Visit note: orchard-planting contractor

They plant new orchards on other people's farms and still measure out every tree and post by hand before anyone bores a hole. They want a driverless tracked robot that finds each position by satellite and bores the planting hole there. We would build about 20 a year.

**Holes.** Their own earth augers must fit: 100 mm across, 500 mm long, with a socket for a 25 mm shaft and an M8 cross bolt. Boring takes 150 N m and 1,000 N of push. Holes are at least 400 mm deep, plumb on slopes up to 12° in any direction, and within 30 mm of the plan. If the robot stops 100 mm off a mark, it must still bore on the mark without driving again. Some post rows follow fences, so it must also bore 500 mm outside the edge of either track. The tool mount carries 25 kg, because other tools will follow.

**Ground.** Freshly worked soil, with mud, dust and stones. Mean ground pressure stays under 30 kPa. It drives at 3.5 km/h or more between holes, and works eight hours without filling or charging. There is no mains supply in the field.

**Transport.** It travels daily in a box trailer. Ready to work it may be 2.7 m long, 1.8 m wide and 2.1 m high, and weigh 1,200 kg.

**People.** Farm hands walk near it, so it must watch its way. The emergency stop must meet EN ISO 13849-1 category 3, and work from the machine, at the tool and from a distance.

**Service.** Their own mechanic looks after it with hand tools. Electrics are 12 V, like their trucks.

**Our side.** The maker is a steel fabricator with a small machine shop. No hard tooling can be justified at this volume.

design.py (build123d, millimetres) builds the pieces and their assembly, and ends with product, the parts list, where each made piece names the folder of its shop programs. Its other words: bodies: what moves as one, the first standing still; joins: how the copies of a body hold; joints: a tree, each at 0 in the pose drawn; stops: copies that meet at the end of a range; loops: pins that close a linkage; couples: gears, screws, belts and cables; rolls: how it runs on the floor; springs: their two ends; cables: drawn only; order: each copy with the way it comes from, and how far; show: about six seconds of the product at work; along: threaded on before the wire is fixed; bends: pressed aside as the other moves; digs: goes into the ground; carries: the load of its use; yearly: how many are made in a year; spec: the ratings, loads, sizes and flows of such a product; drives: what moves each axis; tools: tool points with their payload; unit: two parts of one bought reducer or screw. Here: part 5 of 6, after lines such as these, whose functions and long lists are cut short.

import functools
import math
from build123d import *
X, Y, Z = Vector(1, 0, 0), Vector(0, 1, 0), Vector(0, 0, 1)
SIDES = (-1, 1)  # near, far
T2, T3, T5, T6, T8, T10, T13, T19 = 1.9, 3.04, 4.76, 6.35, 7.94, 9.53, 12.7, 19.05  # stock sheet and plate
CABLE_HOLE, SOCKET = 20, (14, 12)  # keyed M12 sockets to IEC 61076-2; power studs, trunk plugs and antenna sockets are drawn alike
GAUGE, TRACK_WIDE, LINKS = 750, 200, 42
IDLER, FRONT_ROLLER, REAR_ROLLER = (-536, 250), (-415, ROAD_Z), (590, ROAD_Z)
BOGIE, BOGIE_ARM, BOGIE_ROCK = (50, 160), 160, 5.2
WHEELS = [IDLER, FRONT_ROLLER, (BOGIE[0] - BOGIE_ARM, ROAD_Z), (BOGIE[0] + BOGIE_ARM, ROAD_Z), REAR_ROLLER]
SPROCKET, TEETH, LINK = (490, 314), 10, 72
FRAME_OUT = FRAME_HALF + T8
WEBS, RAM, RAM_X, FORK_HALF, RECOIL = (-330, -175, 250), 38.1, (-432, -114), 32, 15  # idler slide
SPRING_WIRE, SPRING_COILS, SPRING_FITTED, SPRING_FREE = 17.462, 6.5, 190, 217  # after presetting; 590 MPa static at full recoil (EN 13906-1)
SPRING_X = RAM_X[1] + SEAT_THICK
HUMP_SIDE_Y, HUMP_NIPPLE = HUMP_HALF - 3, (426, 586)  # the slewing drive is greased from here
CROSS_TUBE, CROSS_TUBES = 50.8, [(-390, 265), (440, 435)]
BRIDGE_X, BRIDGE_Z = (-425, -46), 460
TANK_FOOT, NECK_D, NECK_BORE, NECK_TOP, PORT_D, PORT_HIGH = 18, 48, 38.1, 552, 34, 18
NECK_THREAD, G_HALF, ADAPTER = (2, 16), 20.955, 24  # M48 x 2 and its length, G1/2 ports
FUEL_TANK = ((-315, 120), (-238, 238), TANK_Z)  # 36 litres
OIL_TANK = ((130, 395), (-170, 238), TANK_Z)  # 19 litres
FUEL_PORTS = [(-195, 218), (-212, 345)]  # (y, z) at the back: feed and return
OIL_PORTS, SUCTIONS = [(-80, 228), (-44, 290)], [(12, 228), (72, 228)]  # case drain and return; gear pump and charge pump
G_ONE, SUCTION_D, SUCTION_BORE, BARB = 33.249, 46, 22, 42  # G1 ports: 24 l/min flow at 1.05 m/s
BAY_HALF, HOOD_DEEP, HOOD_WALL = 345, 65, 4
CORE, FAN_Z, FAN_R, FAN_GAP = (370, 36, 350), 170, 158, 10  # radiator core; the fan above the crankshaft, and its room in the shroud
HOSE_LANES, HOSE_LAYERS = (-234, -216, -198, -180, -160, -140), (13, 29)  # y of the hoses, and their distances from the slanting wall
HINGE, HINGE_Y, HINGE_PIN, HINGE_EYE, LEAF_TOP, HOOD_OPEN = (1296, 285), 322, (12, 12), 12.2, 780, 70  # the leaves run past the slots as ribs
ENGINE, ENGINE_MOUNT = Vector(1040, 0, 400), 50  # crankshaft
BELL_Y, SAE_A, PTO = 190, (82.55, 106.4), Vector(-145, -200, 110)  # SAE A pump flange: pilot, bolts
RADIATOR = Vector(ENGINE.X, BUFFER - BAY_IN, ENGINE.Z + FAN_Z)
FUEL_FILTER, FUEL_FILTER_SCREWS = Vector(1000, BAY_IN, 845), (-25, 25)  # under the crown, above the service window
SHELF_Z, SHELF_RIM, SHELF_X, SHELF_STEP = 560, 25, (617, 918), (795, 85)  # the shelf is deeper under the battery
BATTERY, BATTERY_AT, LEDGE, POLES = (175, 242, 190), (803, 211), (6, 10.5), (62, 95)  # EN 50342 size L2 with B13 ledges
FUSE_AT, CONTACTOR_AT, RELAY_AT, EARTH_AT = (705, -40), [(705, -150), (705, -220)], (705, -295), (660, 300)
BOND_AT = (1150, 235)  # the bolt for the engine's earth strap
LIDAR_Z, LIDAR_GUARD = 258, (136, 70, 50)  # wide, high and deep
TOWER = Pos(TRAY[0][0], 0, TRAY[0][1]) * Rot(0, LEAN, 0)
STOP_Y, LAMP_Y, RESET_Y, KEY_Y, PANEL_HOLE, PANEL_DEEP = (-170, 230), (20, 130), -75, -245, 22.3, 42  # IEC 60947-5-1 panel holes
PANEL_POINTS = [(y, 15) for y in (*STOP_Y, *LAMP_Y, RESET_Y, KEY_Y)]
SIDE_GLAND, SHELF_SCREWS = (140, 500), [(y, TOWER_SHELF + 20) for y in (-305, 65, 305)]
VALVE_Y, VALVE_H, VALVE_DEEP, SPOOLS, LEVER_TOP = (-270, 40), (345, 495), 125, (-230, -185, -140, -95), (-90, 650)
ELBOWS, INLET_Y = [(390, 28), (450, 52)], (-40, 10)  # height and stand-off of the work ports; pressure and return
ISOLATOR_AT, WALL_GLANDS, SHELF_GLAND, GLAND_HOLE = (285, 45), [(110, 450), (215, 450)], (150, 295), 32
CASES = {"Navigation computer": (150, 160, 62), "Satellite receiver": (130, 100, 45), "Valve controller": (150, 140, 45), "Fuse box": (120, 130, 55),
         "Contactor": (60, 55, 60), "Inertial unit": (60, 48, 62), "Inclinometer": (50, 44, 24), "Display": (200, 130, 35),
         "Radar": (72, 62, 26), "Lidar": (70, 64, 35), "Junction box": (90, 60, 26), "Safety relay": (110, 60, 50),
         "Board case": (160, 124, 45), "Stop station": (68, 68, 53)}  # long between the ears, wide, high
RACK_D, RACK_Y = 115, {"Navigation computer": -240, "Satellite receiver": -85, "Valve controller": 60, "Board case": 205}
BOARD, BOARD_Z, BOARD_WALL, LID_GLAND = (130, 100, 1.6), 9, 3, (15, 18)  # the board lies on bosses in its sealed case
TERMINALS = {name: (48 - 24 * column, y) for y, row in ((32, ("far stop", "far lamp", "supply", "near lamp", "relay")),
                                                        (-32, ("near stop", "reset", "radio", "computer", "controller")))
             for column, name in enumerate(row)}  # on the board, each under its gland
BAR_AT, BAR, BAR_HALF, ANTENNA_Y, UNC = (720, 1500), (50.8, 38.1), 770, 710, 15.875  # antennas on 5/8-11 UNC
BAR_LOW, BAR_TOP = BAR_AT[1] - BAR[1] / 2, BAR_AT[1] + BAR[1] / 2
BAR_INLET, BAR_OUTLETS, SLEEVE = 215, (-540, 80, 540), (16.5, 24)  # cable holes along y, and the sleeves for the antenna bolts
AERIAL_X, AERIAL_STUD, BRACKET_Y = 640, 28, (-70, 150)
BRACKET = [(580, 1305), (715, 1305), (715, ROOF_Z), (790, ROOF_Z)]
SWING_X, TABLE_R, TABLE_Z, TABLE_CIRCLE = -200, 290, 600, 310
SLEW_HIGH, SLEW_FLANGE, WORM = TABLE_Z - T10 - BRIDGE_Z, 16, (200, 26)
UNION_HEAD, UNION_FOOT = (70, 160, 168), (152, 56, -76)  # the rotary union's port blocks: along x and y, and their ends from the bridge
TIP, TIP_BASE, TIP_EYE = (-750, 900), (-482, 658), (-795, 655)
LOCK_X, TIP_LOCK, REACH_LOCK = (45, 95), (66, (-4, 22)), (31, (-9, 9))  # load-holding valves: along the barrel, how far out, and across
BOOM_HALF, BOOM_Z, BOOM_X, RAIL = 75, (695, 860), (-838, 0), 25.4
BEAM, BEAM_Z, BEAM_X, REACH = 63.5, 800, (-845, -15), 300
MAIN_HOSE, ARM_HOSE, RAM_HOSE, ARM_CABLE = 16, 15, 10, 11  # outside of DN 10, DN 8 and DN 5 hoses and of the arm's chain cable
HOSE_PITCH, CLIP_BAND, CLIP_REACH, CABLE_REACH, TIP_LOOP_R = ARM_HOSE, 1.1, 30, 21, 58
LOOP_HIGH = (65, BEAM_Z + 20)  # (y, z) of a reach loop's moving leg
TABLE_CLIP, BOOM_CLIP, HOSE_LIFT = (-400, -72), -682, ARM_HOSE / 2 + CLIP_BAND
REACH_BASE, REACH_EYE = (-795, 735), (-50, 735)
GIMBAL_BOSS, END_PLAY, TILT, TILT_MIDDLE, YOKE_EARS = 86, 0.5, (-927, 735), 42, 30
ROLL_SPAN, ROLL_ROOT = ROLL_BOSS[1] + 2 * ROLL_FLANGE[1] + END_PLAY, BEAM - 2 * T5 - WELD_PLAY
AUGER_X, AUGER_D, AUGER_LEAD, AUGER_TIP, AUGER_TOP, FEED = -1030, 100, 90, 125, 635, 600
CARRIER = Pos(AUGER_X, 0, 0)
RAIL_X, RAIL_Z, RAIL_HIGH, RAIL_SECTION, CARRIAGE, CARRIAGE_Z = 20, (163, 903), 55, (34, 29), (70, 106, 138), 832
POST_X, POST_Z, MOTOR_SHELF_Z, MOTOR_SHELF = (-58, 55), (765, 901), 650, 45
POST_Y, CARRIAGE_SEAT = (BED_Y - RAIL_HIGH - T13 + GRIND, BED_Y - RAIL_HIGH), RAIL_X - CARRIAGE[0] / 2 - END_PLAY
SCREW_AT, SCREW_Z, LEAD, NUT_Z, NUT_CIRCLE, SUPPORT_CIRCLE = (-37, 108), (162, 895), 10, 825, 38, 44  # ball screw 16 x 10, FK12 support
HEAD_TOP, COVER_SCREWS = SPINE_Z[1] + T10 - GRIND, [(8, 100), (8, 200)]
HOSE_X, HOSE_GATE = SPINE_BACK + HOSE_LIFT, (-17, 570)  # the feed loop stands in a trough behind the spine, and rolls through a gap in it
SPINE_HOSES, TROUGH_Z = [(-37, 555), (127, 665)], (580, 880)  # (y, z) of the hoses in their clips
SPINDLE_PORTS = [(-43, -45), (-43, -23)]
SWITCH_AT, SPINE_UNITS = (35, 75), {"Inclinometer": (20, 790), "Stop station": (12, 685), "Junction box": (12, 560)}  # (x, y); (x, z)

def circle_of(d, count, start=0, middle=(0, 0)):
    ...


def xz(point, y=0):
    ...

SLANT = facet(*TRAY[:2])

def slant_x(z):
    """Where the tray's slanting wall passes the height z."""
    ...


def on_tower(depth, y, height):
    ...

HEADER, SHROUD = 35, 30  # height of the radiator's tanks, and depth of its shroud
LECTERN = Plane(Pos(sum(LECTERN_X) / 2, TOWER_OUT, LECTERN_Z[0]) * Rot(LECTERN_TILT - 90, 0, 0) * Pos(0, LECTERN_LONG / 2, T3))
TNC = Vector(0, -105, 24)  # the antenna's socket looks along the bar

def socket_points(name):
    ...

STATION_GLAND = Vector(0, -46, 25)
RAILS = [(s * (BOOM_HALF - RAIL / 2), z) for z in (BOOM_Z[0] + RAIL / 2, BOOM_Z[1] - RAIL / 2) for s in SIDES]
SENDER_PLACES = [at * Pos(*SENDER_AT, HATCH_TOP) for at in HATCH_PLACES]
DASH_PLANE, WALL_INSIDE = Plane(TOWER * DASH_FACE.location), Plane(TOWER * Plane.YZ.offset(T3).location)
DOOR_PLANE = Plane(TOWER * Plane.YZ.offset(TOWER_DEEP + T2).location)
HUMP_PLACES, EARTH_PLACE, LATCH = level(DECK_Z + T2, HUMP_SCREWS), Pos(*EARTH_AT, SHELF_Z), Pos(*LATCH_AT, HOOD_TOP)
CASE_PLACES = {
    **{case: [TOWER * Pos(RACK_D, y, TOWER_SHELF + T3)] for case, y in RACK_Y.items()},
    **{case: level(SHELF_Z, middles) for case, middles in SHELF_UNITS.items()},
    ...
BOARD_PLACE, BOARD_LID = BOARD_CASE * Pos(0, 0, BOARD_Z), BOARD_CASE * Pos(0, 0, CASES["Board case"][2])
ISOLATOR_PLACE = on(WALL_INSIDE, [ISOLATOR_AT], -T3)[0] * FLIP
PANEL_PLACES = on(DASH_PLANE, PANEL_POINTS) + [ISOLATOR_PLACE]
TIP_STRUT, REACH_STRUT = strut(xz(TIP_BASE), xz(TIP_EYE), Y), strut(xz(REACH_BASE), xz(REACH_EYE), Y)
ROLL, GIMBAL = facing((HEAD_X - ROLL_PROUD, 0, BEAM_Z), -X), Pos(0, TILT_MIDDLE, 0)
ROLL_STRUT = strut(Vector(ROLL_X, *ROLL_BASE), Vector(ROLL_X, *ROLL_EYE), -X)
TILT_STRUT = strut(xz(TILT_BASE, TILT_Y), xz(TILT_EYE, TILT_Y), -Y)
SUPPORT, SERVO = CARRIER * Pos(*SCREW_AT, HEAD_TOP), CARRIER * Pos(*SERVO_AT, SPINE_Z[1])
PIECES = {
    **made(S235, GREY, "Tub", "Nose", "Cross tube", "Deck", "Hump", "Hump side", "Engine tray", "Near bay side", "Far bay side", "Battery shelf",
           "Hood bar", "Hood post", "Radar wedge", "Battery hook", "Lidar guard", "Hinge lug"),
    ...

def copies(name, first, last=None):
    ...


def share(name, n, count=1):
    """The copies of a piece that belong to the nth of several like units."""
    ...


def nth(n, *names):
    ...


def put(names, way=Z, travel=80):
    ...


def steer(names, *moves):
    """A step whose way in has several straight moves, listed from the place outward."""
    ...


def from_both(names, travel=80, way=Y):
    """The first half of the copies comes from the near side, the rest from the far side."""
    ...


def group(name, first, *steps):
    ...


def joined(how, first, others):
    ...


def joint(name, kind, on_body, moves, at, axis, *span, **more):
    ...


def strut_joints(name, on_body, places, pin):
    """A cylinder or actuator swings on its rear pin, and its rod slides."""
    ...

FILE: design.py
def axle_set(n):
    """What stands still in roller n."""
    return [f"Axle-{n}", *[c for name in ("Bearing inner ring", "Seal sleeve", "Axle shim", "Axle bolt") for c in share(name, n, 2)]]


def roller_group(n):
    bearings = list(zip(share("Bearing inner ring", n, 2), share("Bearing outer ring", n, 2)))
    return group(f"roller {n}", f"Roller-{n}", put(bearings[0], -Y), put(f"Axle-{n}", Y, 130), put(bearings[1], Y),
                 *from_both(share("Roller seal", n, 2)), *from_both(share("Seal sleeve", n, 2)))


def track_unit(n, side):
    """Bodies, joints, joins and steps of track unit n."""
    s = SIDES[n - 1]
    out, y = Y * s, s * GAUGE / 2
    idler, front, bogie_a, bogie_b, rear = rollers = range(5 * n - 4, 5 * n + 1)
    inner, outer, hanger, boss, fork, ram, seat, spring, screw_seat, track, sprocket = nth(
        n, "Inner plate", "Outer plate", "Bogie hanger", "Bogie boss", "Fork back", "Idler ram", "Ram seat", "Recoil spring", "Screw seat", "Track", "Sprocket")
    webs, rockers, bushes, prongs = share("Frame web", n, 2) + nth(n, "Rear web"), share("Rocker", n, 2), share("Pivot bush", n, 2), share("Fork side", n, 2)
    pad, tube, screw_plate, tie = nth(n, "Guard pad", "Ram tube", "Screw plate", "Seat screw")
    mounts, washers, mount_bolts = (share(name, n, 4) for name in ("Track mount", "Mount washer", "Mount bolt"))
    rear_shims, rear_bolts = (share(name, rear, 2)[::s] for name in ("Axle shim", "Axle bolt"))  # the inner one first
    bogie_shims, bogie_bolts = (share(name, bogie_a, 2) + share(name, bogie_b, 2) for name in ("Axle shim", "Axle bolt"))
    carriers = [f"{side} fork", "frame", f"{side} bogie", f"{side} bogie", "frame"]
    return {
        "bodies": {
            f"{side} sprocket": nth(n, "Travel shaft", "Hub key", "Sprocket hub", "Hub washer", "Hub nut", "Sprocket") + share("Sprocket bolt", n, 5),
            f"{side} fork": [fork, *prongs, ram, seat, tie, *axle_set(idler)],
            f"{side} bogie": rockers + nth(n, "Bogie pin", "Pin washer", "Pin bolt") + axle_set(bogie_a) + axle_set(bogie_b),
            **{f"roller {k}": [f"Roller-{k}", *share("Bearing outer ring", k, 2), *share("Roller seal", k, 2)] for k in rollers}},
        "joints": [
            joint(f"{side} drive", "hinge", "frame", f"{side} sprocket", xz(SPROCKET, y), Y),
            joint(f"{side} recoil", "slide", "frame", f"{side} fork", xz(IDLER, y), X, 0, RECOIL),  # the tension screw shifts it 20 out or 28 in
            joint(f"{side} rock", "hinge", "frame", f"{side} bogie", xz(BOGIE, y), Y, -BOGIE_ROCK, BOGIE_ROCK, holds_by="load"),
            *[joint(f"roller {k}", "hinge", carrier, f"roller {k}", xz(p, y), Y) for k, carrier, p in zip(rollers, carriers, WHEELS)]],
        "stops": [{"joint": f"{side} recoil", "at": 0, "between": [tie, screw_seat]},
                  {"joint": f"{side} recoil", "at": RECOIL, "between": [seat, screw_seat]},
                  *[{"joint": f"{side} rock", "at": e * BOGIE_ROCK, "between": [rockers[n - 1], outer]} for e in SIDES]],
        "couples": [{"follows": f"roller {k}", "drive": f"{side} drive", "between": [f"Roller-{k}", sprocket], "belt": track}
                    for k in rollers],
        "bends": [[track, f"Roller-{k}"] for k in (bogie_a, bogie_b)],
        "springs": [{"copy": spring, "from": [f"{side} fork", (SPRING_X, y, IDLER[1])], "to": ["frame", (SPRING_X + SPRING_FITTED, y, IDLER[1])]}],
        "joins": [
            *joined("weld", inner, [*webs, hanger, screw_plate, *mounts]), *joined("weld", outer, [*webs, hanger, screw_plate, pad]),
            *joined("weld", tube, webs[:2]), [webs[2], pad, "weld"],
            [hanger, boss, "weld"], *joined("weld", fork, [ram, *prongs]), *joined("press", boss, bushes),
            *[j for k in rollers for j in joined("press", f"Roller-{k}", share("Bearing outer ring", k, 2) + share("Roller seal", k, 2))],
            *[j for k in rollers for j in joined("glue", f"Axle-{k}", share("Seal sleeve", k, 2))]],
        "order": [
            *map(roller_group, rollers),
            group(f"{side} fork", fork, put(ram, X), *from_both(prongs), put(f"@roller {idler}", -X, 150), put(share("Axle shim", idler, 2), -X, 100),
                  *from_both(share("Axle bolt", idler, 2))),
            group(f"{side} bogie", rockers[0], put(bogie_shims[::2], Y), put(f"@roller {bogie_a}", Y), put(f"@roller {bogie_b}", Y), put(bogie_bolts[::2], -Y),
                  put(bogie_shims[1::2], Y), put(rockers[1], Y), put(bogie_bolts[1::2], Y)),
            group(f"{side} spring", screw_seat, put(spring, -X, 150), put(seat, -X, 150), put(tie, X, 260)),
            group(f"{side} unit", inner, put([*webs, hanger, screw_plate], out), put(mounts, -out), put(boss, -Z, 150), put(tube, -X, 350),
                  put(outer, out), put(pad, X), *from_both(bushes),
                  put(f"Ram liner-{n}", -X, 120), steer(f"Ram liner-{n + 2}", X * 50, Z * 150), *from_both(share("Liner screw", n, 4), way=Z),
                  put(f"Grease nipple-{n}", out), put(f"@{side} fork", -X, 380),
                  steer(f"@{side} spring", X * 41, Z * 180),  # a long key draws it up through the screw plate's hole
                  steer(f"Seat plug-{n}", X * 20, Z * 180), put(f"Tension nut-{n}", Z, 150), put(f"Tension screw-{n}", X, 700),
                  put(f"@roller {front}", -Z, 200), put(share("Axle shim", front, 2), -Z, 100), *from_both(share("Axle bolt", front, 2)),
                  put(f"@{side} bogie", -Z, 200), put(f"Bogie pin-{n}", -out, 150), put(f"Pin washer-{n}", out), put(f"Pin bolt-{n}", out),
                  put(nth(n, "Travel motor", "Travel shaft"), -out, 150), put(share("Motor bolt", n, 4), out),
                  put(f"Hub key-{n}", X), *[put(c, out, 120) for c in nth(n, "Sprocket hub", "Hub washer", "Hub nut", "Sprocket")],
                  put(share("Sprocket bolt", n, 5), out),
                  put(rear_shims[0], out, 150), put(f"@roller {rear}", out, 150), put(rear_bolts[0], -out), put(rear_shims[1], out),
                  put(f"Motor guard-{n}", out), put([*share("Guard bolt", n, 2), rear_bolts[1]], out)),
            put(f"@{side} unit", out, 350), *[steer(c[:2], out * -60, X * 260, Z * 400) for c in (washers, mount_bolts)],
            *[put(c[2:], -out, 200) for c in (washers, mount_bolts)],
            {"put": [track], "in_place": "wound"}],  # the endless track is levered on over the slackened idler
    }


def tank_fittings(n):
    return [put(nth(n, "Filler neck", "Hatch ring")), put(f"Hatch gasket-{n}"), put(f"Hatch cover-{n}"), put(share("Hatch screw", n, 6)),
            put(f"Level sender-{n}", Z, 200), put(f"Drain plug-{n}", -Z)]


CASE_COPIES = [copy for case, places in CASE_PLACES.items() for copy in copies(case, 1, len(places))]
CASE_SCREWS = {copy: share("Case screw", n, 2) for n, copy in enumerate(CASE_COPIES, 1)}


def case_steps(way, *units):
    """Electronic units and the two screws of each."""
    return [put(list(units), way, 100), put([screw for copy in units for screw in CASE_SCREWS[copy]], way, 100)]


def actuator_steps(n, way, pin):
    return [put(nth(n, "Actuator case", "Actuator rod"), way), put(nth(n, "Actuator pin", "Shear pin"), pin), put(nth(n, "Actuator nut", "Circlip"), -pin, 25)]


UNITS = [track_unit(1, "near"), track_unit(2, "far")]
UP, BACK, DASH_UP = on_tower(0, 0, 1) - TOWER.position, DOOR_PLANE.z_dir, DASH_PLANE.z_dir


def of_units(key):
    return [entry for one in UNITS for entry in one[key]]


SLIDE = [*nth(1, "Feed carriage", "Slide post", "Slide blade", "Motor shelf", "Nut plate", "Ball nut"), *copies("Carriage screw", 1, 4),
         *copies("Flange screw", 1, 4)]

BODIES = {
    "frame": ["Tub-1"],
    **UNITS[0]["bodies"], **UNITS[1]["bodies"],
    "crown": [*nth(1, "Hood crown", "Latch housing", "Latch nut"), *copies("Hinge leaf", 1, 2)],
    "latch": nth(1, "Latch handle", "Latch cam", "Latch screw"),
    "turntable": [*nth(1, "Slew ring", "Union housing", "Turntable", "Table lug", "Tip pin", "Cylinder pin", "Cylinder nut", "Hose clip", "Clip screw"),
                  *copies("Table bolt", 1, 8), *copies("Cheek", 1, 2), *copies("Cylinder lug", 1, 2), *nth(3, "Pin washer", "Pin bolt")],
    "tip case": ["Tip barrel-1"], "tip rod": ["Tip rod-1"], "reach case": ["Reach barrel-1"], "reach rod": ["Reach rod-1"],
    "boom": [*nth(1, "Front post", "Middle post", "Tip boss", "Cable clip"), *copies("Boom hoop", 1, 2), *copies("Boom rail", 1, 4),
             *copies("Boom ear", 1, 2), *copies("Boom lever", 1, 2), *copies("Beam guide", 1, 4), *copies("Guide screw", 1, 8),
             *copies("Guide eccentric", 1, 8), *copies("Pivot bush", 5, 6), *copies("Cylinder pin", 2, 3), *copies("Cylinder nut", 2, 3),
             "Hose clip-4", *copies("Clip screw", 4, 5)],
    "beam": [*nth(1, "Beam", "Beam head", "Roll pin", "Roll tab", "Roll washer", "Roll bolt", "Rod clevis", "Actuator pin", "Actuator nut",
                  "Hose grommet", "Cable grommet"), *copies("Clevis screw", 1, 2), *nth(4, "Cylinder pin", "Cylinder nut")],
    "roll case": ["Actuator case-1"], "roll rod": nth(1, "Actuator rod", "Shear pin", "Circlip"),
    "yoke": [*nth(1, "Yoke plate", "Yoke lug", "Roll boss", "Gimbal boss"), *copies("Yoke ear", 1, 2), *copies("Roll bush", 1, 2),
             *copies("Pivot bush", 7, 8), *nth(2, "Roll tab", "Actuator pin", "Actuator nut")],
    "pitch case": ["Actuator case-2"], "pitch rod": nth(2, "Actuator rod", "Shear pin", "Circlip"),
    "carrier": [*nth(1, "Spine", "Rail bed", "Hose trough", "Tilt horn", "Tilt pin", "Carrier head", "Auger guard", "Feed screen", "Screen lip",
                     "Carrier foot", "Foot bush", "Feed rail", "Support housing", "Feed motor", "Feed belt", "Belt cover", "Top switch", "Switch nut"),
                *[name for copy in nth(1, *SPINE_UNITS) for name in (copy, *CASE_SCREWS[copy])],
                *copies("Tilt lug", 1, 2), *copies("Guard tab", 1, 2), *copies("Guard screw", 1, 5), *copies("Screen screw", 1, 4), *copies("Foot screw", 1, 2),
                *copies("Rail screw", 1, 9), *copies("Support screw", 1, 4), *copies("Servo screw", 1, 4), *copies("Cover screw", 1, 2),
                *nth(4, "Pin washer", "Pin bolt"), *copies("Hose clip", 2, 3), *copies("Clip screw", 2, 3)],
    "slide": [*SLIDE, "Auger motor-1", *copies("Spindle bolt", 1, 4)],
    "feed screw": nth(1, "Ball screw", "Support sleeve", "Screw pulley", "Set screw"),
    "feed rotor": ["Feed rotor-1", "Motor pulley-1", "Set screw-2"],
    "auger": nth(1, "Auger shaft", "Auger", "Cross bolt", "Cross nut"),
}

JOINTS = [
    *of_units("joints"),
    joint("hood", "hinge", "frame", "crown", xz(HINGE), Y, 0, HOOD_OPEN, holds_by="hand", after={"latch": 90}),
    joint("latch", "hinge", "crown", "latch", LATCH.position, Z, holds_by=["Latch housing-1", "Latch handle-1"]),
    joint("swing", "hinge", "frame", "turntable", (SWING_X, 0, TABLE_Z), Z, -90, 90),
    joint("tip", "hinge", "turntable", "boom", xz(TIP), -Y, -6, 15),
    *strut_joints("tip", "turntable", TIP_STRUT, Y),
    joint("reach", "slide", "boom", "beam", (BEAM_X[0], 0, BEAM_Z), -X, 0, REACH),
    *strut_joints("reach", "boom", REACH_STRUT, Y),
    joint("level roll", "hinge", "beam", "yoke", ROLL.position - X * ROLL_SPAN / 2, X, -15, 15),
    *strut_joints("roll", "beam", ROLL_STRUT, X),
    joint("level pitch", "hinge", "yoke", "carrier", xz(TILT, TILT_MIDDLE), Y, -15, 15),
    *strut_joints("pitch", "yoke", TILT_STRUT, Y),
    joint("feed", "slide", "carrier", "slide", (AUGER_X + RAIL_X, POST_Y[1], CARRIAGE_Z), -Z, 0, FEED),
    joint("feed screw", "hinge", "carrier", "feed screw", SUPPORT.position, Z),
    joint("feed rotor", "hinge", "carrier", "feed rotor", SERVO.position, Z),
    joint("auger", "hinge", "slide", "auger", (AUGER_X, 0, MOTOR_SHELF_Z), -Z),
]

BAY_SIDES = nth(1, "Near bay side", "Far bay side")
CLINCHED = {"Far bay side-1": copies("Clinch nut", 4, 5), "Battery shelf-1": ["Clinch nut-6"], "Deck-1": copies("Clinch nut", 7, 10),
            "Tower shelf-1": copies("Clinch nut", 1, 3) + copies("Clinch nut", 11, 12) + copies("Case nut", 1, 8),
            "Tower roof-1": copies("Clinch nut", 13, 16), "Display bracket-1": copies("Case nut", 9, 10),
            "Hump side-1": ["Clinch nut-17"], "Hump side-2": ["Clinch nut-18"]}

# All welds are MIG; the tanks' seams are tight and leak-tested.
JOINS = [
    *of_units("joins"),
    *joined("weld", "Tub-1", ["Nose-1", "Bridge-1", "Engine tray-1", *copies("Cross tube", 1, 2), *copies("Mount pad", 1, 4)]),
    *joined("weld", "Nose-1", copies("Radar wedge", 1, 4)),
    *[j for sheet, nuts in CLINCHED.items() for j in joined("press", sheet, nuts)],
    *[j for n, side in enumerate(BAY_SIDES, 1) for j in joined("weld", side, ["Engine tray-1", "Battery shelf-1", "Hood bar-1", *share("Hood post", n, 4)])],
    *[j for tie in copies("Tray tie", 1, 2) for j in joined("weld", tie, ["Engine tray-1", *BAY_SIDES])],
    *joined("weld", "Engine tray-1", ["Lidar guard-1", *copies("Hinge lug", 1, 2)]),
    *joined("weld", "Hood crown-1", copies("Hinge leaf", 1, 2)),
    *joined("weld", "Battery shelf-1", copies("Battery hook", 1, 5)),
    ["Near bay side-1", "Radiator seal-1", "glue"],
    *joined("weld", "Hump-1", copies("Hump side", 1, 2)),
    *joined("weld", "Fuel tank pan-1", ["Fuel tank top-1", *copies("Tank foot", 1, 4), *copies("Tank port", 1, 2), "Tank port-5"]),
    *joined("weld", "Oil tank pan-1", ["Oil tank top-1", "Tank baffle-1", *copies("Tank foot", 5, 8), *copies("Tank port", 3, 4), "Tank port-6",
                                       *copies("Suction port", 1, 2)]),
    *[j for n, tank in enumerate(("Fuel", "Oil"), 1) for j in joined("weld", f"{tank} tank top-1", nth(n, "Filler neck", "Hatch ring"))],
    *joined("weld", "Tower-1", ["Tower roof-1", "Display bracket-1", *copies("Tower pad", 1, 2), *copies("Stay pad", 1, 2)]),
    ["Tower roof-1", "Grab rail-1", "weld"],
    *joined("weld", "Visor-1", ["Tower door-1", *copies("Visor end", 1, 2)]),
    *joined("weld", "Antenna bar-1", copies("Bar stay", 1, 2) + copies("Bar sleeve", 1, 2)),
    *joined("weld", "Turntable-1", [*copies("Cheek", 1, 2), *copies("Cylinder lug", 1, 2), "Table lug-1"]),
    *[j for rib in ("Front post-1", "Middle post-1", "Boom hoop-1", "Boom hoop-2") for j in joined("weld", rib, copies("Boom rail", 1, 4))],
    *[j for n in (1, 2) for j in joined("weld", f"Boom ear-{n}", [f"Boom rail-{n + 2}", "Tip boss-1"])],
    *joined("weld", "Front post-1", copies("Boom lever", 1, 2)),
    *joined("weld", "Beam head-1", ["Beam-1", "Roll pin-1", "Roll tab-1"]), ["Beam-1", "Roll pin-1", "weld"],
    *joined("weld", "Yoke plate-1", ["Roll boss-1", "Roll tab-2", "Yoke lug-1", *copies("Yoke ear", 1, 2)]),
    *joined("weld", "Gimbal boss-1", copies("Yoke ear", 1, 2)),
    *[j for n, boss in enumerate(("Tip boss-1", "Gimbal boss-1"), 3) for j in joined("press", boss, share("Pivot bush", n, 2))],
    *joined("press", "Roll boss-1", copies("Roll bush", 1, 2)),
    *joined("weld", "Spine-1", ["Rail bed-1", "Hose trough-1", "Tilt horn-1", "Carrier head-1", *copies("Tilt lug", 1, 2), *copies("Guard tab", 1, 2)]),
    *joined("weld", "Slide post-1", ["Slide blade-1", "Nut plate-1"]), ["Slide blade-1", "Motor shelf-1", "weld"],
    ["Feed screen-1", "Screen lip-1", "glue"],
    ["Carrier foot-1", "Foot bush-1", "press"],
]

SLIDE_DOWN = -Z * 300
ORDER = [
    # Chassis weldment
    {"put": ["Tub-1"]}, put(copies("Cross tube", 1, 2), Z, 300), put("Bridge-1"), put("Nose-1", -X, 200),
    *from_both(copies("Mount pad", 1, 4)), put(copies("Radar wedge", 1, 4), -X),
    put("Engine tray-1", X, 400), put(["Lidar guard-1", *copies("Hinge lug", 1, 2)], X), put(copies("Tray tie", 1, 2), Z, 450),
    group("far side", BAY_SIDES[1], put(CLINCHED[BAY_SIDES[1]], -Y, 30)), put(BAY_SIDES[0], -Y),
    group("battery shelf", "Battery shelf-1", put(copies("Battery hook", 1, 5)), put(CLINCHED["Battery shelf-1"], -Z, 30)),
    put("@battery shelf", Z, 450), put("@far side", Y),
    put("Hood bar-1"), *from_both(copies("Hood post", 1, 8)),
    *of_units("order"),
    # Under the deck
    group("fuel tank", "Fuel tank pan-1", put([*copies("Tank foot", 1, 4), "Tank port-5"], -Z), put(copies("Tank port", 1, 2), X),
          put("Fuel tank top-1", Z, 200), *tank_fittings(1)),
    steer("@fuel tank", Z * 10, X * 274, Z * 400), put(copies("Tank bolt", 1, 4), -Z),
    group("oil tank", "Oil tank pan-1", put([*copies("Tank foot", 5, 8), "Tank port-6"], -Z), put(copies("Tank port", 3, 4) + copies("Suction port", 1, 2), X),
          put("Tank baffle-1", Z, 200), put("Oil tank top-1", Z, 350), *tank_fittings(2)),
    put("@oil tank", Z, 400), put(copies("Tank bolt", 5, 8), -Z),
    steer(copies("Hose adapter", 1, 2), X * 40, Z * 400), put(copies("Hose adapter", 3, 4), X, 75),
    steer(copies("Suction strainer", 1, 2), X * 300, Z * 170, X * 700),
    put(copies("Oil filter", 1, 2), Z, 200), put(copies("Filter screw", 1, 4)),
    put(["Slew housing-1", "Slew ring-1"], Z, 200), put(copies("Slew screw", 1, 6)),
    put(["Union shaft-1", "Union housing-1"], Z, 250), put(copies("Union screw", 1, 2), Z, 200),
    *case_steps(Plane(CASE_PLACES["Radar"][0]).z_dir, "Radar-1", "Radar-2"),
    group("deck", "Deck-1", put(CLINCHED["Deck-1"], -Z, 110)),
    steer("@deck", Z * 75, X * -40, Z * 150), *from_both(copies("Deck bolt", 1, 8)), put(copies("Filler cap", 1, 2)),
    *[steer(names, SLANT.z_dir * 18, X * -60, Z * 200) for names in ("Hose comb-1", copies("Comb screw", 1, 2))],
    *[group(f"hump side {n}", f"Hump side-{n}", put(CLINCHED[f"Hump side-{n}"], Y * -s, 30)) for n, s in enumerate(SIDES, 1)],
    group("hump", "Hump-1", *from_both(["@hump side 1", "@hump side 2"]), *from_both(copies("Grease nipple", 3, 4))),
    steer("@hump", Z * 5, X * -15, Z * 75, X * -40, Z * 150), put(copies("Hump screw", 1, 4), Z, 20),
    # Engine bay
    put("Earth screw-1"), put("Earth bolt-1", -Y), *case_steps(Z, "Fuse box-1", "Contactor-1", "Contactor-2", "Safety relay-1"), *case_steps(X, "Lidar-1"),
    group("radiator", "Radiator-1", put(copies("Radiator mount", 1, 4), -Y), put(copies("Radiator bolt", 5, 8), Y)),
    *[steer(name, Y * 20, X * 500) for name in ("Radiator seal-1", "@radiator")], put(copies("Radiator bolt", 1, 4), -Y),
    group("power pack", "Engine-1", put(copies("Engine mount", 1, 4), -Z),
          *[steer(share("Engine bolt", n, 2), Z * 30, X * (150 * s)) for n, s in enumerate(SIDES, 1)],
          steer("Gear pump-1", Y * 8, X * -120), put(copies("Gear pump screw", 1, 2), Y, 40),
          put(["Air cleaner-1", "Silencer-1"]), put(copies("Manifold bolt", 1, 4))),
    steer("@power pack", Y * 16, Z * 50, X * 40, Z * 150, X * 500), put(copies("Tray bolt", 1, 4), -Z),
    put("Travel pump-1", Y, 250), put(copies("Pump screw", 1, 2), Y, 250),
    steer("Fuel filter-1", Y * -10, Z * 300), put(copies("Fuel filter bolt", 1, 2), Y),
    # Tower
    group("rack", "Tower shelf-1", put(copies("Clinch nut", 1, 3), BACK, 30), put(copies("Clinch nut", 11, 12), -BACK, 30), put(copies("Case nut", 1, 8), -UP, 30),
          put("Grommet-3", UP, 30), *case_steps(UP, *nth(1, *RACK_Y)),
          put("Stop board-1", UP), put(copies("Board screw", 1, 6), UP), put("Board lid-1", UP), put(copies("Lid screw", 1, 4), UP)),
    group("roof", "Tower roof-1", put(CLINCHED["Tower roof-1"][:2], -BACK, 30), put(CLINCHED["Tower roof-1"][2:], -Z, 30)),
    group("lectern", "Display bracket-1", put(CLINCHED["Display bracket-1"], -LECTERN.z_dir, 30)),
    group("tower", "Tower-1", *from_both(copies("Tower pad", 1, 2), way=-Y), *from_both(copies("Stay pad", 1, 2), way=-Y),
          put("@roof", UP, 220), put("Grab rail-1", DASH_UP), put("@lectern", Y), put(copies("Grommet", 1, 2), -BACK), put("Grommet-4", -Y, 30),
          put(["Valve bank-1", *copies("Valve coil", 1, 4), *copies("Valve knob", 1, 4)], -BACK), put(copies("Valve bolt", 1, 4), BACK, 40),
          put([*copies("Stop button", 1, 2), *copies("Signal lamp", 1, 2), "Reset button-1", "Key switch-1"], DASH_UP),
          put(copies("Panel nut", 1, 6), -DASH_UP, 41), put("Isolator-1", -BACK), put("Panel nut-7", BACK),
          put("@rack", BACK, 260), put(copies("Shelf screw", 1, 3), -BACK),
          put("Display-1", LECTERN.z_dir), put(copies("Display screw", 1, 2), LECTERN.z_dir)),
    put("@tower", UP, 450), put(copies("Tower shim", 1, 2), -BACK, 150), *from_both(copies("Tower bolt", 1, 6)),
    steer("Aerial bracket-1", Z * 20, X * -250), put(copies("Bracket screw", 1, 2)), put("Radio aerial-1"), put("Aerial nut-1", -Z, 30),
    group("antennas", "Antenna bar-1", put(copies("Bar stay", 1, 2), -Z), put(copies("Bar sleeve", 1, 2)), put(copies("Bar grommet", 1, 3)),
          put("Bar grommet-4", -Z), put(copies("Satellite antenna", 1, 2)), put(copies("Antenna bolt", 1, 2), -Z), *case_steps(Z, "Inertial unit-1")),
    put("@antennas", Z, 250), put(copies("Stay shim", 1, 2), BACK, 120), *from_both(copies("Stay bolt", 1, 4)),
    group("door", "Tower door-1", put("Visor-1", X), *from_both(copies("Visor end", 1, 2))),
    put("@door", BACK), put(copies("Door screw", 1, 4), BACK, 20),
    # The battery goes in as it is changed, through the far side; then the hood closes
    put("Battery-1", Y, 330), put("Battery strap-1", Y), put(copies("Strap screw", 1, 2), Y),
    *from_both(copies("Grille", 1, 2)), *from_both(["Near hood side-1", "Far hood side-1"]), *from_both(copies("Wide washer", 1, 8)),
    *from_both(copies("Hood screw", 1, 8)),
    group("crown", "Hood crown-1", put(copies("Hinge leaf", 1, 2), X), put(["Latch housing-1", "Latch handle-1"]),
          *[put(name, -Z) for name in nth(1, "Latch nut", "Latch cam", "Latch screw")]),
    put("@crown", X, 460), *from_both(copies("Hinge pin", 1, 2)),
    # Turntable and boom
    group("turntable", "Turntable-1", put(copies("Cylinder lug", 1, 2)), put(copies("Cheek", 1, 2)), put("Table lug-1", -Z)),
    put("@turntable"), put(copies("Table bolt", 1, 8)), put("Hose clip-1"), put("Clip screw-1"),
    put(["Tip barrel-1", "Tip rod-1"], Z, 350), put("Cylinder pin-1", -Y, 150), put("Cylinder nut-1", Y, 100),
    group("beam", "Beam head-1", put("Roll pin-1", X, 100), put("Beam-1", X), put("Roll tab-1", -X),
          put(["Hose grommet-1", "Cable grommet-1"], -X)),
    group("boom", "Front post-1", put(copies("Boom lever", 1, 2), X), put(["Boom rail-1", "Boom rail-3"], -Y),
          put(["Middle post-1", *copies("Boom hoop", 1, 2)], Y, 180), put(["Boom rail-2", "Boom rail-4"], Y),
          put(copies("Boom ear", 1, 2)), put("Tip boss-1", Y, 180), *from_both(copies("Pivot bush", 5, 6)),
          *[steer(half, X * 150, Z * (200 * s)) for half, s in zip(copies("Beam guide", 1, 2), SIDES)], put(copies("Beam guide", 3, 4), -X, 40),
          *[put(share(name, n, 4), way, 40) for name in ("Guide eccentric", "Guide screw") for n, way in ((1, X), (2, -X))],
          put(["Hose clip-4", "Cable clip-1"], Z, 40), put(copies("Clip screw", 4, 5), Z, 40),
          put(["Reach barrel-1", "Reach rod-1"], X, 850), put("Cylinder pin-3", -Y, 120), put("Cylinder nut-3", Y),
          put("@beam", -X, 850), put("Rod clevis-1", X, 100), put(copies("Clevis screw", 1, 2), Z, 120),
          put("Cylinder pin-4", -Y, 120), put("Cylinder nut-4", Y)),
    put("@boom", Z, 350), put("Tip pin-1", -Y, 200), put("Pin washer-3", Y), put("Pin bolt-3", Y), put("Cylinder pin-2", -Y), put("Cylinder nut-2", Y),
    # Gimbal
    group("yoke", "Yoke plate-1", put("Roll boss-1", -X), put(copies("Yoke ear", 1, 2), -X), put("Gimbal boss-1", -Y, 140), put(["Yoke lug-1", "Roll tab-2"], X),
          *from_both(copies("Roll bush", 1, 2), way=-X), *from_both(copies("Pivot bush", 7, 8))),
    put("@yoke", -X), put("Roll washer-1", -X), put("Roll bolt-1", -X), *actuator_steps(1, Z, -X),
    # Carrier; nut, support and foot are tightened with the slide run up to them
    group("slide", "Slide blade-1", put("Slide post-1", Y), put("Motor shelf-1", X), put("Nut plate-1", Y)),
    group("screen", "Feed screen-1", put("Screen lip-1", Y)),
    group("foot", "Carrier foot-1", put("Foot bush-1")),
    group("belt", "Motor pulley-1", steer("Feed belt-1", Y * 70, Z * 40)),
    group("carrier", "Spine-1", put("Rail bed-1", -Y, 220), put("Carrier head-1"), put([*copies("Tilt lug", 1, 2), "Hose trough-1"], X),
          put("Tilt horn-1", Y, 100), put(copies("Guard tab", 1, 2), -Y),
          put(["Feed rail-1", "Feed carriage-1"], -Y, 220), put(copies("Rail screw", 1, 7), -Y),
          {**put(copies("Rail screw", 8, 9), -Y), "aside": {"Feed carriage-1": SLIDE_DOWN}},
          put("@slide", -Y, 220), put(copies("Carriage screw", 1, 4), -Y),
          put(["Ball screw-1", "Ball nut-1"], -Z, 800), put(copies("Flange screw", 1, 4), -Z, 40),
          put(["Support housing-1", "Support sleeve-1"]), put(copies("Support screw", 1, 4)),
          put(["Feed motor-1", "Feed rotor-1"], -Z), put(copies("Servo screw", 1, 4)), put("Screw pulley-1"), put("@belt"),
          put(copies("Set screw", 1, 2), X, 20), put("Belt cover-1"), put(copies("Cover screw", 1, 2)),
          put("Top switch-1"), put("Switch nut-1"), put(copies("Hose clip", 2, 3), X), put(copies("Clip screw", 2, 3), X), *case_steps(Y, *nth(1, *SPINE_UNITS)),
          put("@screen", -Z, 800), put(copies("Screen screw", 1, 4), -X, 130), put("@foot", -Z), put(copies("Foot screw", 1, 2), Y),
          {**put(["Auger motor-1", "Auger shaft-1"], -Y, 150), "aside": dict.fromkeys(SLIDE, SLIDE_DOWN)}, put(copies("Spindle bolt", 1, 4), -Z, 40),
          put("Auger-1", -Z, 520), put("Cross bolt-1", -Y), put("Cross nut-1", Y, 20),
          put("Auger guard-1", -X, 140), put(copies("Guard screw", 1, 2), -Y), put(copies("Guard screw", 3, 5), Y)),
    put("@carrier", -X, 200), put("Tilt pin-1", -Y, 170), put("Pin washer-4", Y), put("Pin bolt-4", Y), *actuator_steps(2, X, Y),
]


# Hoses and cables
# Each ends on its port or terminal without the swaged fitting, clip, lug or plug that it has there

HOSE, LIVE, SIGNAL = "black rubber", "red rubber", "dark grey rubber"
HOSE_LEVELS = (469, 484)  # of the two layers over the rear cross tube


def lead(d, finish, *way, bend=3.6):
    """A hose or cable round corners (x, y, z) or (x, y, z, radius). The bend after a body's name spans the joint to that body."""
    body, corners = "frame", []
    for item in way:
        if isinstance(item, str):
            body = item
        else:
            corners.append((body, Vector(*tuple(item)[:3]), (*item, bend * d)[3]))
    legs = [(b - a).normalized() for (_, a, _), (_, b, _) in zip(corners, corners[1:])]
    through = [[*corners[0][:2], legs[0]]]
    for (before, *_), (after, at, radius), a, b in zip(corners, corners[1:], legs, legs[1:]):
        half = math.radians(a.get_angle(b)) / 2
        through.append([before, at - a * radius * math.tan(half), a])
        if half > 0.5 and before == after:
            through.append([before, at + (b - a).normalized() * radius * (1 / math.cos(half) - 1), (a + b).normalized()])
        through.append([after, at + b * radius * math.tan(half), b])
    return {"d": d, "finish": finish, "through": through + [[*corners[-1][:2], legs[-1]]]}


def hose(d, *way):
    """A pressure hose."""
    return lead(d, HOSE, *way, bend=5)


def plug(case, n, out, copy=0):
    """The nth socket of a unit, and a corner that far out from it."""
    return [(CASE_PLACES[case][copy] * Pos(*socket_points(case)[n], CASES[case][2] + SOCKET[1] + z)).position for z in (0, out)]


def behind(place, deep, out):
    """The rear terminal of a unit in a panel, and a corner that far out from it."""
    return [(place * Pos(0, 0, -deep - z)).position for z in (0, out)]


def terminal(name, out):
    return [(BOARD_PLACE * Pos(*TERMINALS[name], BOARD[2] + 9.2 + z)).position for z in (0, out)]


def patch(d, start, end, *between, finish=SIGNAL, body="frame"):
    return lead(d, finish, body, *start, *between, *end[::-1])


def down_the_tower(y, lane, layer, low, radius=50):
    """From an elbow of the valve bank through the comb and the gap behind the deck."""
    (height, out), gap = ELBOWS[layer], HOSE_LAYERS[layer] / -SLANT.z_dir.X
    return [on_tower(-VALVE_DEEP - out, y, height - 30), (*on_tower(-VALVE_DEEP - out, y, 230), 250), (slant_x(745) - gap, lane, 745, 150),
            (slant_x(low) - gap, lane, low, radius)]


def work_hose(d, spool, layer):
    """From a spool along the near side of the tub to the foot of the rotary union."""
    lane, high, low, x = HOSE_LANES[spool], HOSE_LEVELS[layer], 394 + 20 * layer, SWING_X + 48 * (spool - 1)
    return hose(d, *down_the_tower(SPOOLS[spool], lane, layer, high), (380, lane, high), (200, lane, low), (x, lane, low), (x, -UNION_FOOT[1] / 2, low))


UNION_X, TIP_LOOP, REACH_LOOP = SWING_X - UNION_HEAD[0] / 2, (-745, 596), -470  # the union's upper ports; outer corners of the loops


def through_the_boom(d, fixed, moving):
    """Round the tip joint, through the clip at the y fixed, and a loop that rolls with the reach to the y moving."""
    low = BOOM_Z[0] + RAIL + CLIP_BAND - d / 2
    loop = math.hypot(moving - fixed, LOOP_HIGH[1] - low) / 2 - 0.5
    return ["boom", *[(TIP_LOOP[0], fixed, z, TIP_LOOP_R) for z in (TIP_LOOP[1], low)], (REACH_LOOP, fixed, low, loop),
            "beam", (REACH_LOOP, moving, LOOP_HIGH[1], loop)]


def to_the_tip_cylinder(y, z, below):
    return ["turntable", (UNION_X, y, z), (-380, y, z), "tip case", *[(x, y, TIP_BASE[1] - below) for x in (-470, TIP_BASE[0] - LOCK_X[0])]]


def to_the_reach_cylinder(y, z, along):
    x = REACH_BASE[0] + along
    return ["turntable", (UNION_X, y, z), (-600, y, z), "boom", (x, y, z, TIP_LOOP_R), (x, y, REACH_BASE[1] + REACH_LOCK[1][0])]


def auger_hose(s):
    """An arch over the gimbal, a turn on the carrier's back, and a loop that rolls down with the feed."""
    shift, back, (port_x, port_y) = s * HOSE_PITCH / 2, AUGER_X + HOSE_X, SPINDLE_PORTS[s < 0]
    table, beam, rising, falling = TABLE_CLIP[1] + CLIP_REACH - shift, -LOOP_HIGH[0] - shift, SPINE_HOSES[0][0] - shift, SPINE_HOSES[1][0] + shift
    turn, loop = (falling - rising) / 2 - 0.5, (HOSE_X - port_x) / 2 - 0.5
    return hose(ARM_HOSE, "turntable", *[(x, table, TABLE_Z + HOSE_LIFT) for x in (UNION_X, -600)], (-660, table, TIP_LOOP[1]),
                *through_the_boom(ARM_HOSE, RAILS[0][0] + CLIP_REACH - shift, beam), (-918, beam, LOOP_HIGH[1], 60),
                "carrier", (-918, beam, 975 + shift, 85 + shift), (back, falling, 975 + shift, 85 + shift),
                *[(back, y, 460 - shift, turn) for y in (falling, rising)],
                (back, rising, 940, loop), "slide", (AUGER_X + port_x, port_y, 940, loop), (AUGER_X + port_x, port_y, MOTOR_SHELF_Z + T13 + 170))


def through_the_wall(gland, k, inside, outside):
    """The kth of four leads in a grommet of the tower's wall, from a height inside to a height outside."""
    y, height = circle_of(10, 4, 45, gland)[k]
    return [on_tower(depth, y, h) for depth, h in ((26, inside), (26, height), (-30, height), (-30, outside))]


def coil_lead(k, socket):
    low = 235 + 8 * k
    return patch(6, plug("Valve controller", socket, 45 + 8 * k), [on_tower(-30, SPOOLS[k], h) for h in (VALVE_H[0] - 55, low)],
                 *through_the_wall(WALL_GLANDS[0], k, 505 + 8 * k, low))


def receiver_lead(k, socket, *onward):
    return lead(5, SIGNAL, *plug("Satellite receiver", socket, 140 + 8 * k), *through_the_wall(WALL_GLANDS[1], k, 600 + 6 * k, 640), *onward)


def through_the_bar(k, outlet, top):
    return [*[(*circle_of(6, 3, -30, (BAR_AT[0], BAR_INLET))[k], z) for z in (BAR_LOW - 80, BAR_AT[1] + 6)],
            *[(BAR_AT[0], outlet, z) for z in (BAR_AT[1] - 4, top)]]


def up_the_tower(depth, y, top):
    """Through the shelf's grommet, so far from its middle."""
    return [on_tower(SHELF_GLAND[0] + depth, SHELF_GLAND[1] + y, h) for h in (330, top)]


def past_the_shelf(n):
    """From the nth socket of the fuse box down behind the battery shelf."""
    socket, over = plug("Fuse box", n, 45 + 14 * (3 - n % 4))
    x, low = 815 + 14 * (3 - n % 4), 535 - 14 * (3 - n % 4)
    return [socket, over, (x, over.Y, over.Z), (x, over.Y, low)]


def into_the_tub(n, lane, z):
    return [*past_the_shelf(n), (690, lane, 425), (590, lane, z)]


PUMP_X, MOTOR_X, MOTOR_Y = ENGINE.X - 44, SPROCKET[0] + 62, GAUGE / 2 - FRAME_OUT - 165
TANK_X, BARB_X, FUEL_X = (tank[0][1] + PORT_HIGH + fitting for tank, fitting in ((OIL_TANK, ADAPTER), (OIL_TANK, BARB), (FUEL_TANK, ADAPTER)))
FILTER_X, FILTER_Z, COOLER = CROSS_TUBES[1][0] + 45, 482, RADIATOR - Z * (CORE[2] + HEADER) / 2
PLUS, MINUS = [Vector(BATTERY_AT[0] + POLES[0], BATTERY_AT[1] + s * POLES[1], SHELF_Z + BATTERY[2]) for s in SIDES]
STARTER, UNION_PORTS, SLIP_RING = ENGINE + (160, 100, 95), (TABLE_Z + 7, TABLE_Z + 20), SWING_X + UNION_FOOT[0] / 2


def travel_hoses(s, pump_y, x):
    """The closed loop of one track in 1/2 inch hose, and the pilot hose that frees its brake; they turn across the bay at x."""
    return [*[hose(19, *[(start, pump_y, ENGINE.Z + z) for start in (PUMP_X, x)], *[(end, s * MOTOR_Y, SPROCKET[1] + z) for end in (x - 180, MOTOR_X)])
              for z in (-18, 18)],
            hose(8, (PUMP_X, pump_y, 355), (x, pump_y, 355), (x - 180, s * MOTOR_Y, 268), *[(end, s * 215, 268) for end in (610, MOTOR_X - 20)])]


HOSES = [
    *travel_hoses(-1, 262, 890), *travel_hoses(1, 322, 920),
    # Tank, charge pump, its pressure filter, and the case drain
    lead(33, HOSE, (BARB_X, *SUCTIONS[1]), (640, *SUCTIONS[1]), (790, 170, 272), (985, 318, 272), (ENGINE.X, 318, ENGINE.Z - 58)),
    *[hose(MAIN_HOSE, (FILTER_X, y, FILTER_Z), (x, y, FILTER_Z), (x + 160, pump_y, 445), (PUMP_X, pump_y, 445))
      for x, y, pump_y in ((700, 80, 331), (715, 44, 313))],
    hose(MAIN_HOSE, (ENGINE.X, 262, ENGINE.Z - 58), (ENGINE.X, 262, 255), (880, 140, 262), (760, *OIL_PORTS[0]), (TANK_X, *OIL_PORTS[0])),
    # Tank, gear pump, valve bank, cooler, filter and tank again
    lead(33, HOSE, (BARB_X, *SUCTIONS[0]), (600, *SUCTIONS[0]), (760, -150, 510), (ENGINE.X + PTO.X - 36, -150, 510)),
    hose(MAIN_HOSE, *down_the_tower(INLET_Y[1], HOSE_LANES[5], 0, 440, 80), (760, -20, 487), *[(ENGINE.X + PTO.X, y, 495) for y in (-20, PTO.Y + 95)]),
    hose(MAIN_HOSE, *down_the_tower(INLET_Y[0], HOSE_LANES[4], 0, 440, 80), COOLER - X * 235, COOLER - X * (CORE[0] / 2 + 10)),
    hose(MAIN_HOSE, *[COOLER + (-160, y, 0) for y in (CORE[1] / 2, 130)], (720, -150, COOLER.Z), (590, -80, FILTER_Z), (FILTER_X, -80, FILTER_Z)),
    hose(19, (FILTER_X, -44, FILTER_Z), (585, -44, FILTER_Z), (585, *OIL_PORTS[1]), (TANK_X, *OIL_PORTS[1])),
    # Valve bank to the swing motor and the rotary union; from there to auger, tip and reach
    *[hose(RAM_HOSE, *down_the_tower(SPOOLS[3], HOSE_LANES[3], layer, z), (SWING_X + WORM[0] + 42, HOSE_LANES[3], z)) for layer, z in enumerate(HOSE_LEVELS)],
    *[work_hose(d, spool, layer) for spool, d in enumerate((ARM_HOSE, RAM_HOSE, RAM_HOSE)) for layer in (0, 1)],
    *map(auger_hose, SIDES),
    *[hose(RAM_HOSE, *to_the_tip_cylinder(58, z, below)) for z, below in zip(UNION_PORTS, (16, 2))],
    *[hose(RAM_HOSE, *to_the_reach_cylinder(25.5, z, along)) for z, along in zip(UNION_PORTS, (57, 80))],
    # Grease lines to the slewing drive's worm and ring
    *[hose(6, xz(HUMP_NIPPLE, s * (HUMP_SIDE_Y - 5)), (385, s * 95, HUMP_NIPPLE[1]), (300, s * 60, 570), (280, s * 60, 500),
           (SWING_X + WORM[0] + 37, s * 60, 500)) for s in SIDES],
    # Fuel and coolant
    lead(11, HOSE, (FUEL_X, *FUEL_PORTS[0]), (700, *FUEL_PORTS[0]), (822, -195, 300), (822, -195, 870), (822, 315, 870), FUEL_FILTER + (-38, -25, 0)),
    lead(11, HOSE, FUEL_FILTER + (-38, -60, 0), FUEL_FILTER + (-150, -60, 0), (850, -55, FUEL_FILTER.Z), (875, -55, 600), (920, -55, 600)),
    lead(9, HOSE, (FUEL_X, *FUEL_PORTS[1]), (200, *FUEL_PORTS[1]), (360, -212, 218), (700, -212, 218), (812, -212, 300), (812, -212, 580),
         (884, -40, 580), (920, -40, 580)),
    lead(28, HOSE, *[ENGINE + (0, -200, z) for z in (388, 490)], *[RADIATOR + (160, 0, z) for z in (320, CORE[2] / 2 + HEADER)], bend=3.2),
    lead(28, HOSE, *[ENGINE + (x, -120, -18) for x in (98, 205)], COOLER + (175, CORE[1] / 2, 0), bend=3.2),
]

SENDERS = [[(at * Pos(0, 0, ADAPTER + z)).position for z in (0, 25)] for at in SENDER_PLACES]
WIRING = [
    # Battery
    patch(11, [PLUS, PLUS + Z * 50], behind(ISOLATOR_PLACE * Pos(-5, -3), PANEL_DEEP, 60), (625, PLUS.Y, 800), (625, 190, 667), finish=LIVE),
    patch(11, behind(ISOLATOR_PLACE * Pos(5, -3), PANEL_DEEP, 90), [STARTER, STARTER + Y * 115], (655, 215, 785), (STARTER.X, 215, 785), finish=LIVE),
    patch(8, behind(ISOLATOR_PLACE * Pos(0, 5), PANEL_DEEP, 35), plug("Fuse box", 12, 45), (598, 9, 672), finish=LIVE),
    lead(8, LIVE, ENGINE + (135, -100, 170), ENGINE + (160, 80, 170), STARTER + (0, -20, 20)),
    patch(11, [MINUS, MINUS + Z * 70], [ENGINE + (-40, y, 280) for y in (130, 190)], (940, 240, 820), finish=HOSE),
    patch(8, [MINUS - Y * 5, MINUS + (0, -5, 75)], plug("Fuse box", 8, 195), finish=HOSE),
    patch(8, [MINUS - X * 5, MINUS + (-5, 0, 35)], [(*EARTH_AT, z) for z in (SHELF_Z + 3.3, MINUS.Z + 35)], finish=HOSE),
    patch(8, [xz(BOND_AT, y - BAY_HALF) for y in (16, 55)], [ENGINE + (60, y, -110) for y in (-210, -250)], finish=HOSE),
    # Contactors and safety relay
    patch(9, plug("Fuse box", 0, 45), plug("Contactor", 0, 40), finish=LIVE),
    patch(9, plug("Contactor", 2, 40), plug("Contactor", 2, 40, 1), finish=LIVE),
    patch(9, plug("Contactor", 0, 65, 1), plug("Fuse box", 1, 70), finish=LIVE),
    *[patch(6, plug("Contactor", 1, out, n), plug("Safety relay", 2 - n, out + 10)) for n, out in enumerate((70, 30))],
    # Up the tower
    patch(12, plug("Fuse box", 9, 230), plug("Valve controller", 6, 90), *up_the_tower(6, 0, 550)),
    patch(6, plug("Fuse box", 13, 215), terminal("supply", 75), *up_the_tower(-2, -8, 498)),
    patch(6, plug("Safety relay", 0, 280), terminal("relay", 90), *up_the_tower(-8, -1, 513)),
    patch(6, plug("Navigation computer", 2, 95), behind(CASE_PLACES["Lidar"][0], SOCKET[1], 30), *up_the_tower(-3, 7, 572)[::-1],
          (900, 330, 900), (1230, 330, 890), (1236, 200, LIDAR_Z)),
    patch(7, plug("Valve controller", 0, 40), plug("Satellite receiver", 3, 40)),
    patch(7, plug("Valve controller", 1, 120), plug("Navigation computer", 0, 100)),
    lead(7, SIGNAL, *plug("Navigation computer", 1, 115), on_tower(96, 290, 592), *[on_tower(SIDE_GLAND[0], y, SIDE_GLAND[1]) for y in (312, 354)],
         LECTERN.origin - LECTERN.z_dir * SOCKET[1]),
    *[patch(6, terminal(name, out), plug(case, n, out - CASES[case][2] + 8)) for name, out, case, n in
      (("radio", 105, "Satellite receiver", 5), ("computer", 190, "Navigation computer", 3), ("controller", 70, "Valve controller", 8))],
    *[patch(6, terminal(name, 150), behind(place, PANEL_DEEP, 22), on_tower(175, y, 650))
      for place, (y, _), name in zip(PANEL_PLACES, PANEL_POINTS, ("near stop", "far stop", "near lamp", "far lamp", "reset"))],
    patch(6, plug("Valve controller", 4, 150), behind(PANEL_PLACES[5], PANEL_DEEP, 22), on_tower(190, KEY_Y, 640)),
    *[coil_lead(k, socket) for k, socket in enumerate((7, 2, 9, 3))],
    # Antennas, inertial unit and aerial
    *[receiver_lead(k, k, *through_the_bar(k, BAR_OUTLETS[2 * k], BAR_TOP + TNC.Z), (BAR_AT[0], s * (ANTENNA_Y + TNC.Y), BAR_TOP + TNC.Z))
      for k, s in enumerate(SIDES)],
    receiver_lead(2, 2, *through_the_bar(2, BAR_OUTLETS[1], BAR_TOP + 100), *plug("Inertial unit", 0, 26)[::-1]),
    receiver_lead(3, 4, (620, 200, 1290), (620, 90, 1240), (AERIAL_X - 8, 0, 1250), (AERIAL_X, 0, BRACKET[0][1] + T5 - AERIAL_STUD)),
    # Engine: the loom runs by speed actuator and stop solenoid to the glow plugs and the starter solenoid; pump coils
    patch(9, plug("Fuse box", 10, 110), [ENGINE + (-142, 24, z) for z in (225, 262)], (860, 24, 737)),
    lead(7, SIGNAL, *[ENGINE + p for p in ((-95, 50, 215), (-95, 165, 215), (0, 165, 300), (0, 130, 300))]),
    lead(6, SIGNAL, *[ENGINE + p for p in ((-95, 50, 190), (-95, 160, 190), (160, 160, 190))], *[STARTER + (0, y, 14) for y in (60, 0)]),
    *[patch(7, past_the_shelf(n), [(x, y, ENGINE.Z + 70) for x in (ENGINE.X - 55, 900)]) for n, y in ((14, 270), (15, 332))],
    # Tub: travel encoders, level senders, swing sensor and radars on one CAN line
    lead(6, SIGNAL, *into_the_tub(6, MOTOR_Y, 400), (SPROCKET[0] + 20, MOTOR_Y, 400), (SPROCKET[0] + 20, MOTOR_Y, SPROCKET[1] + 52)),
    lead(6, SIGNAL, *[(SPROCKET[0] - 10, y, z) for y, z in ((MOTOR_Y, 366), (MOTOR_Y, 390), (-MOTOR_Y, 390), (-MOTOR_Y, 366))]),
    patch(5, into_the_tub(5, 20, 402), SENDERS[1], (390, 20, 402), (340, 10, 440)),
    patch(5, [p - X * 4 for p in SENDERS[1]], SENDERS[0]),
    lead(6, SIGNAL, *into_the_tub(7, 122, 516), (110, 114, 516), (70, 114, 486), (SWING_X + WORM[0] + 25, 114, BRIDGE_Z + WORM[1])),
    *[patch(6, past_the_shelf(3 - n), behind(place, SOCKET[1], 60), (810, -160, 410 + 8 * n), *[(x, -215, 393 + 8 * n) for x in (660, 400)],
            *[(x, -250, 400 + 8 * n) for x in (300, -440)])
      for n, place in enumerate(CASE_PLACES["Radar"])],
    # Arm rail and cylinder sensors, to the slip ring and on from it
    *[lead(d, SIGNAL, *down, (690, lane, 425), *[(x, lane, 401) for x in (590, 380)], (0, lane, 420), *[(x, y, 412) for x in (-70, SLIP_RING)])
      for d, down, lane, y in ((ARM_CABLE, [*plug("Fuse box", 11, 45), (834, -24, 672), (834, 12, 460)], 70, 8), (6, past_the_shelf(4), 85, 20))],
    lead(6, SIGNAL, *to_the_tip_cylinder(46, UNION_PORTS[1], 9)),
    lead(6, SIGNAL, *to_the_reach_cylinder(33, UNION_PORTS[1], 68)),
    lead(ARM_CABLE, SIGNAL, "turntable", *[(x, RAILS[1][0] - CABLE_REACH, z) for x, z in ((UNION_X, UNION_PORTS[0]), (-600, UNION_PORTS[0]), (-660, TIP_LOOP[1]))],
         *through_the_boom(ARM_CABLE, RAILS[1][0] - CABLE_REACH, LOOP_HIGH[0]), (-925, *LOOP_HIGH),
         "carrier", (-925, 240, 800), (-935, 240, 545), *plug("Junction box", 4, 50)[::-1]),
    # Carrier; the leads keep clear of the stop station's button
    patch(9, plug("Junction box", 7, 38), [(SERVO * Pos(0, 0, -145 - z)).position for z in (0, 50)], (-1075, 215, 640), body="carrier"),
    patch(5, plug("Junction box", 2, 28), plug("Inclinometer", 0, 26), *[(-968, 214, z) for z in (600, 750)], body="carrier"),
    patch(6, plug("Junction box", 3, 32), [(CASE_PLACES["Stop station"][0] * Pos(STATION_GLAND - Y * y)).position for y in (0, 28)], (-944, 190, 620),
          body="carrier"),

    patch(4, plug("Junction box", 1, 22), [(CARRIER * Pos(*SWITCH_AT, HEAD_TOP + z)).position for z in (28, 48)], *[(-960, 205, z) for z in (590, 961)],
          body="carrier"),
    lead(7, SIGNAL, "carrier", *plug("Junction box", 0, 32), (-950, 221, 560), "pitch case", *[(TILT_STRUT[0] * Pos(43, y, 23)).position for y in (-65, -26)]),
    lead(7, SIGNAL, "carrier", *plug("Junction box", 5, 45), (-950, 228, 610), (-900, 180, 975),
         "roll case", *[(ROLL_STRUT[0] * Pos(x, 0, z)).position for x, z in ((240, 85), (195, 46), (156, 46))]),
]


def flow(fluid, neck, port, fitting):
    return {"of": fluid, "bar": 0.1, "in": (*neck, NECK_TOP - 5), "out": (port * Pos(0, 0, PORT_HIGH + fitting - 3)).position, "bore": 12}


product = {
    "name": "Tracked orchard setting-out robot",
    "yearly": 20,  # an estimate for a machine built to order
    "pieces": PIECES,
    "bodies": BODIES,
    "joins": JOINS,
    "joints": JOINTS,
    "stops": [*of_units("stops"), {"joint": "hood", "at": 0, "between": ["Hood crown-1", "Hood bar-1"]},
              {"joint": "hood", "at": HOOD_OPEN, "between": ["Hinge leaf-1", "Engine tray-1"]}],
    "springs": of_units("springs"),
    "bends": of_units("bends"),
    "loops": [{"between": ["tip rod", "boom"], "at": TIP_STRUT[1].position, "axis": Y},
              {"between": ["reach rod", "beam"], "at": REACH_STRUT[1].position, "axis": Y},
              {"between": ["roll rod", "yoke"], "at": ROLL_STRUT[1].position, "axis": X},
              {"between": ["pitch rod", "carrier"], "at": TILT_STRUT[1].position, "axis": Y}],
    "couples": [*of_units("couples"),
                {"follows": "feed screw", "drive": "feed", "ratio": 360 / LEAD, "between": ["Ball screw-1", "Ball nut-1"], "unit": True},
                {"follows": "feed rotor", "drive": "feed screw", "between": ["Motor pulley-1", "Screw pulley-1"], "belt": "Feed belt-1"}],
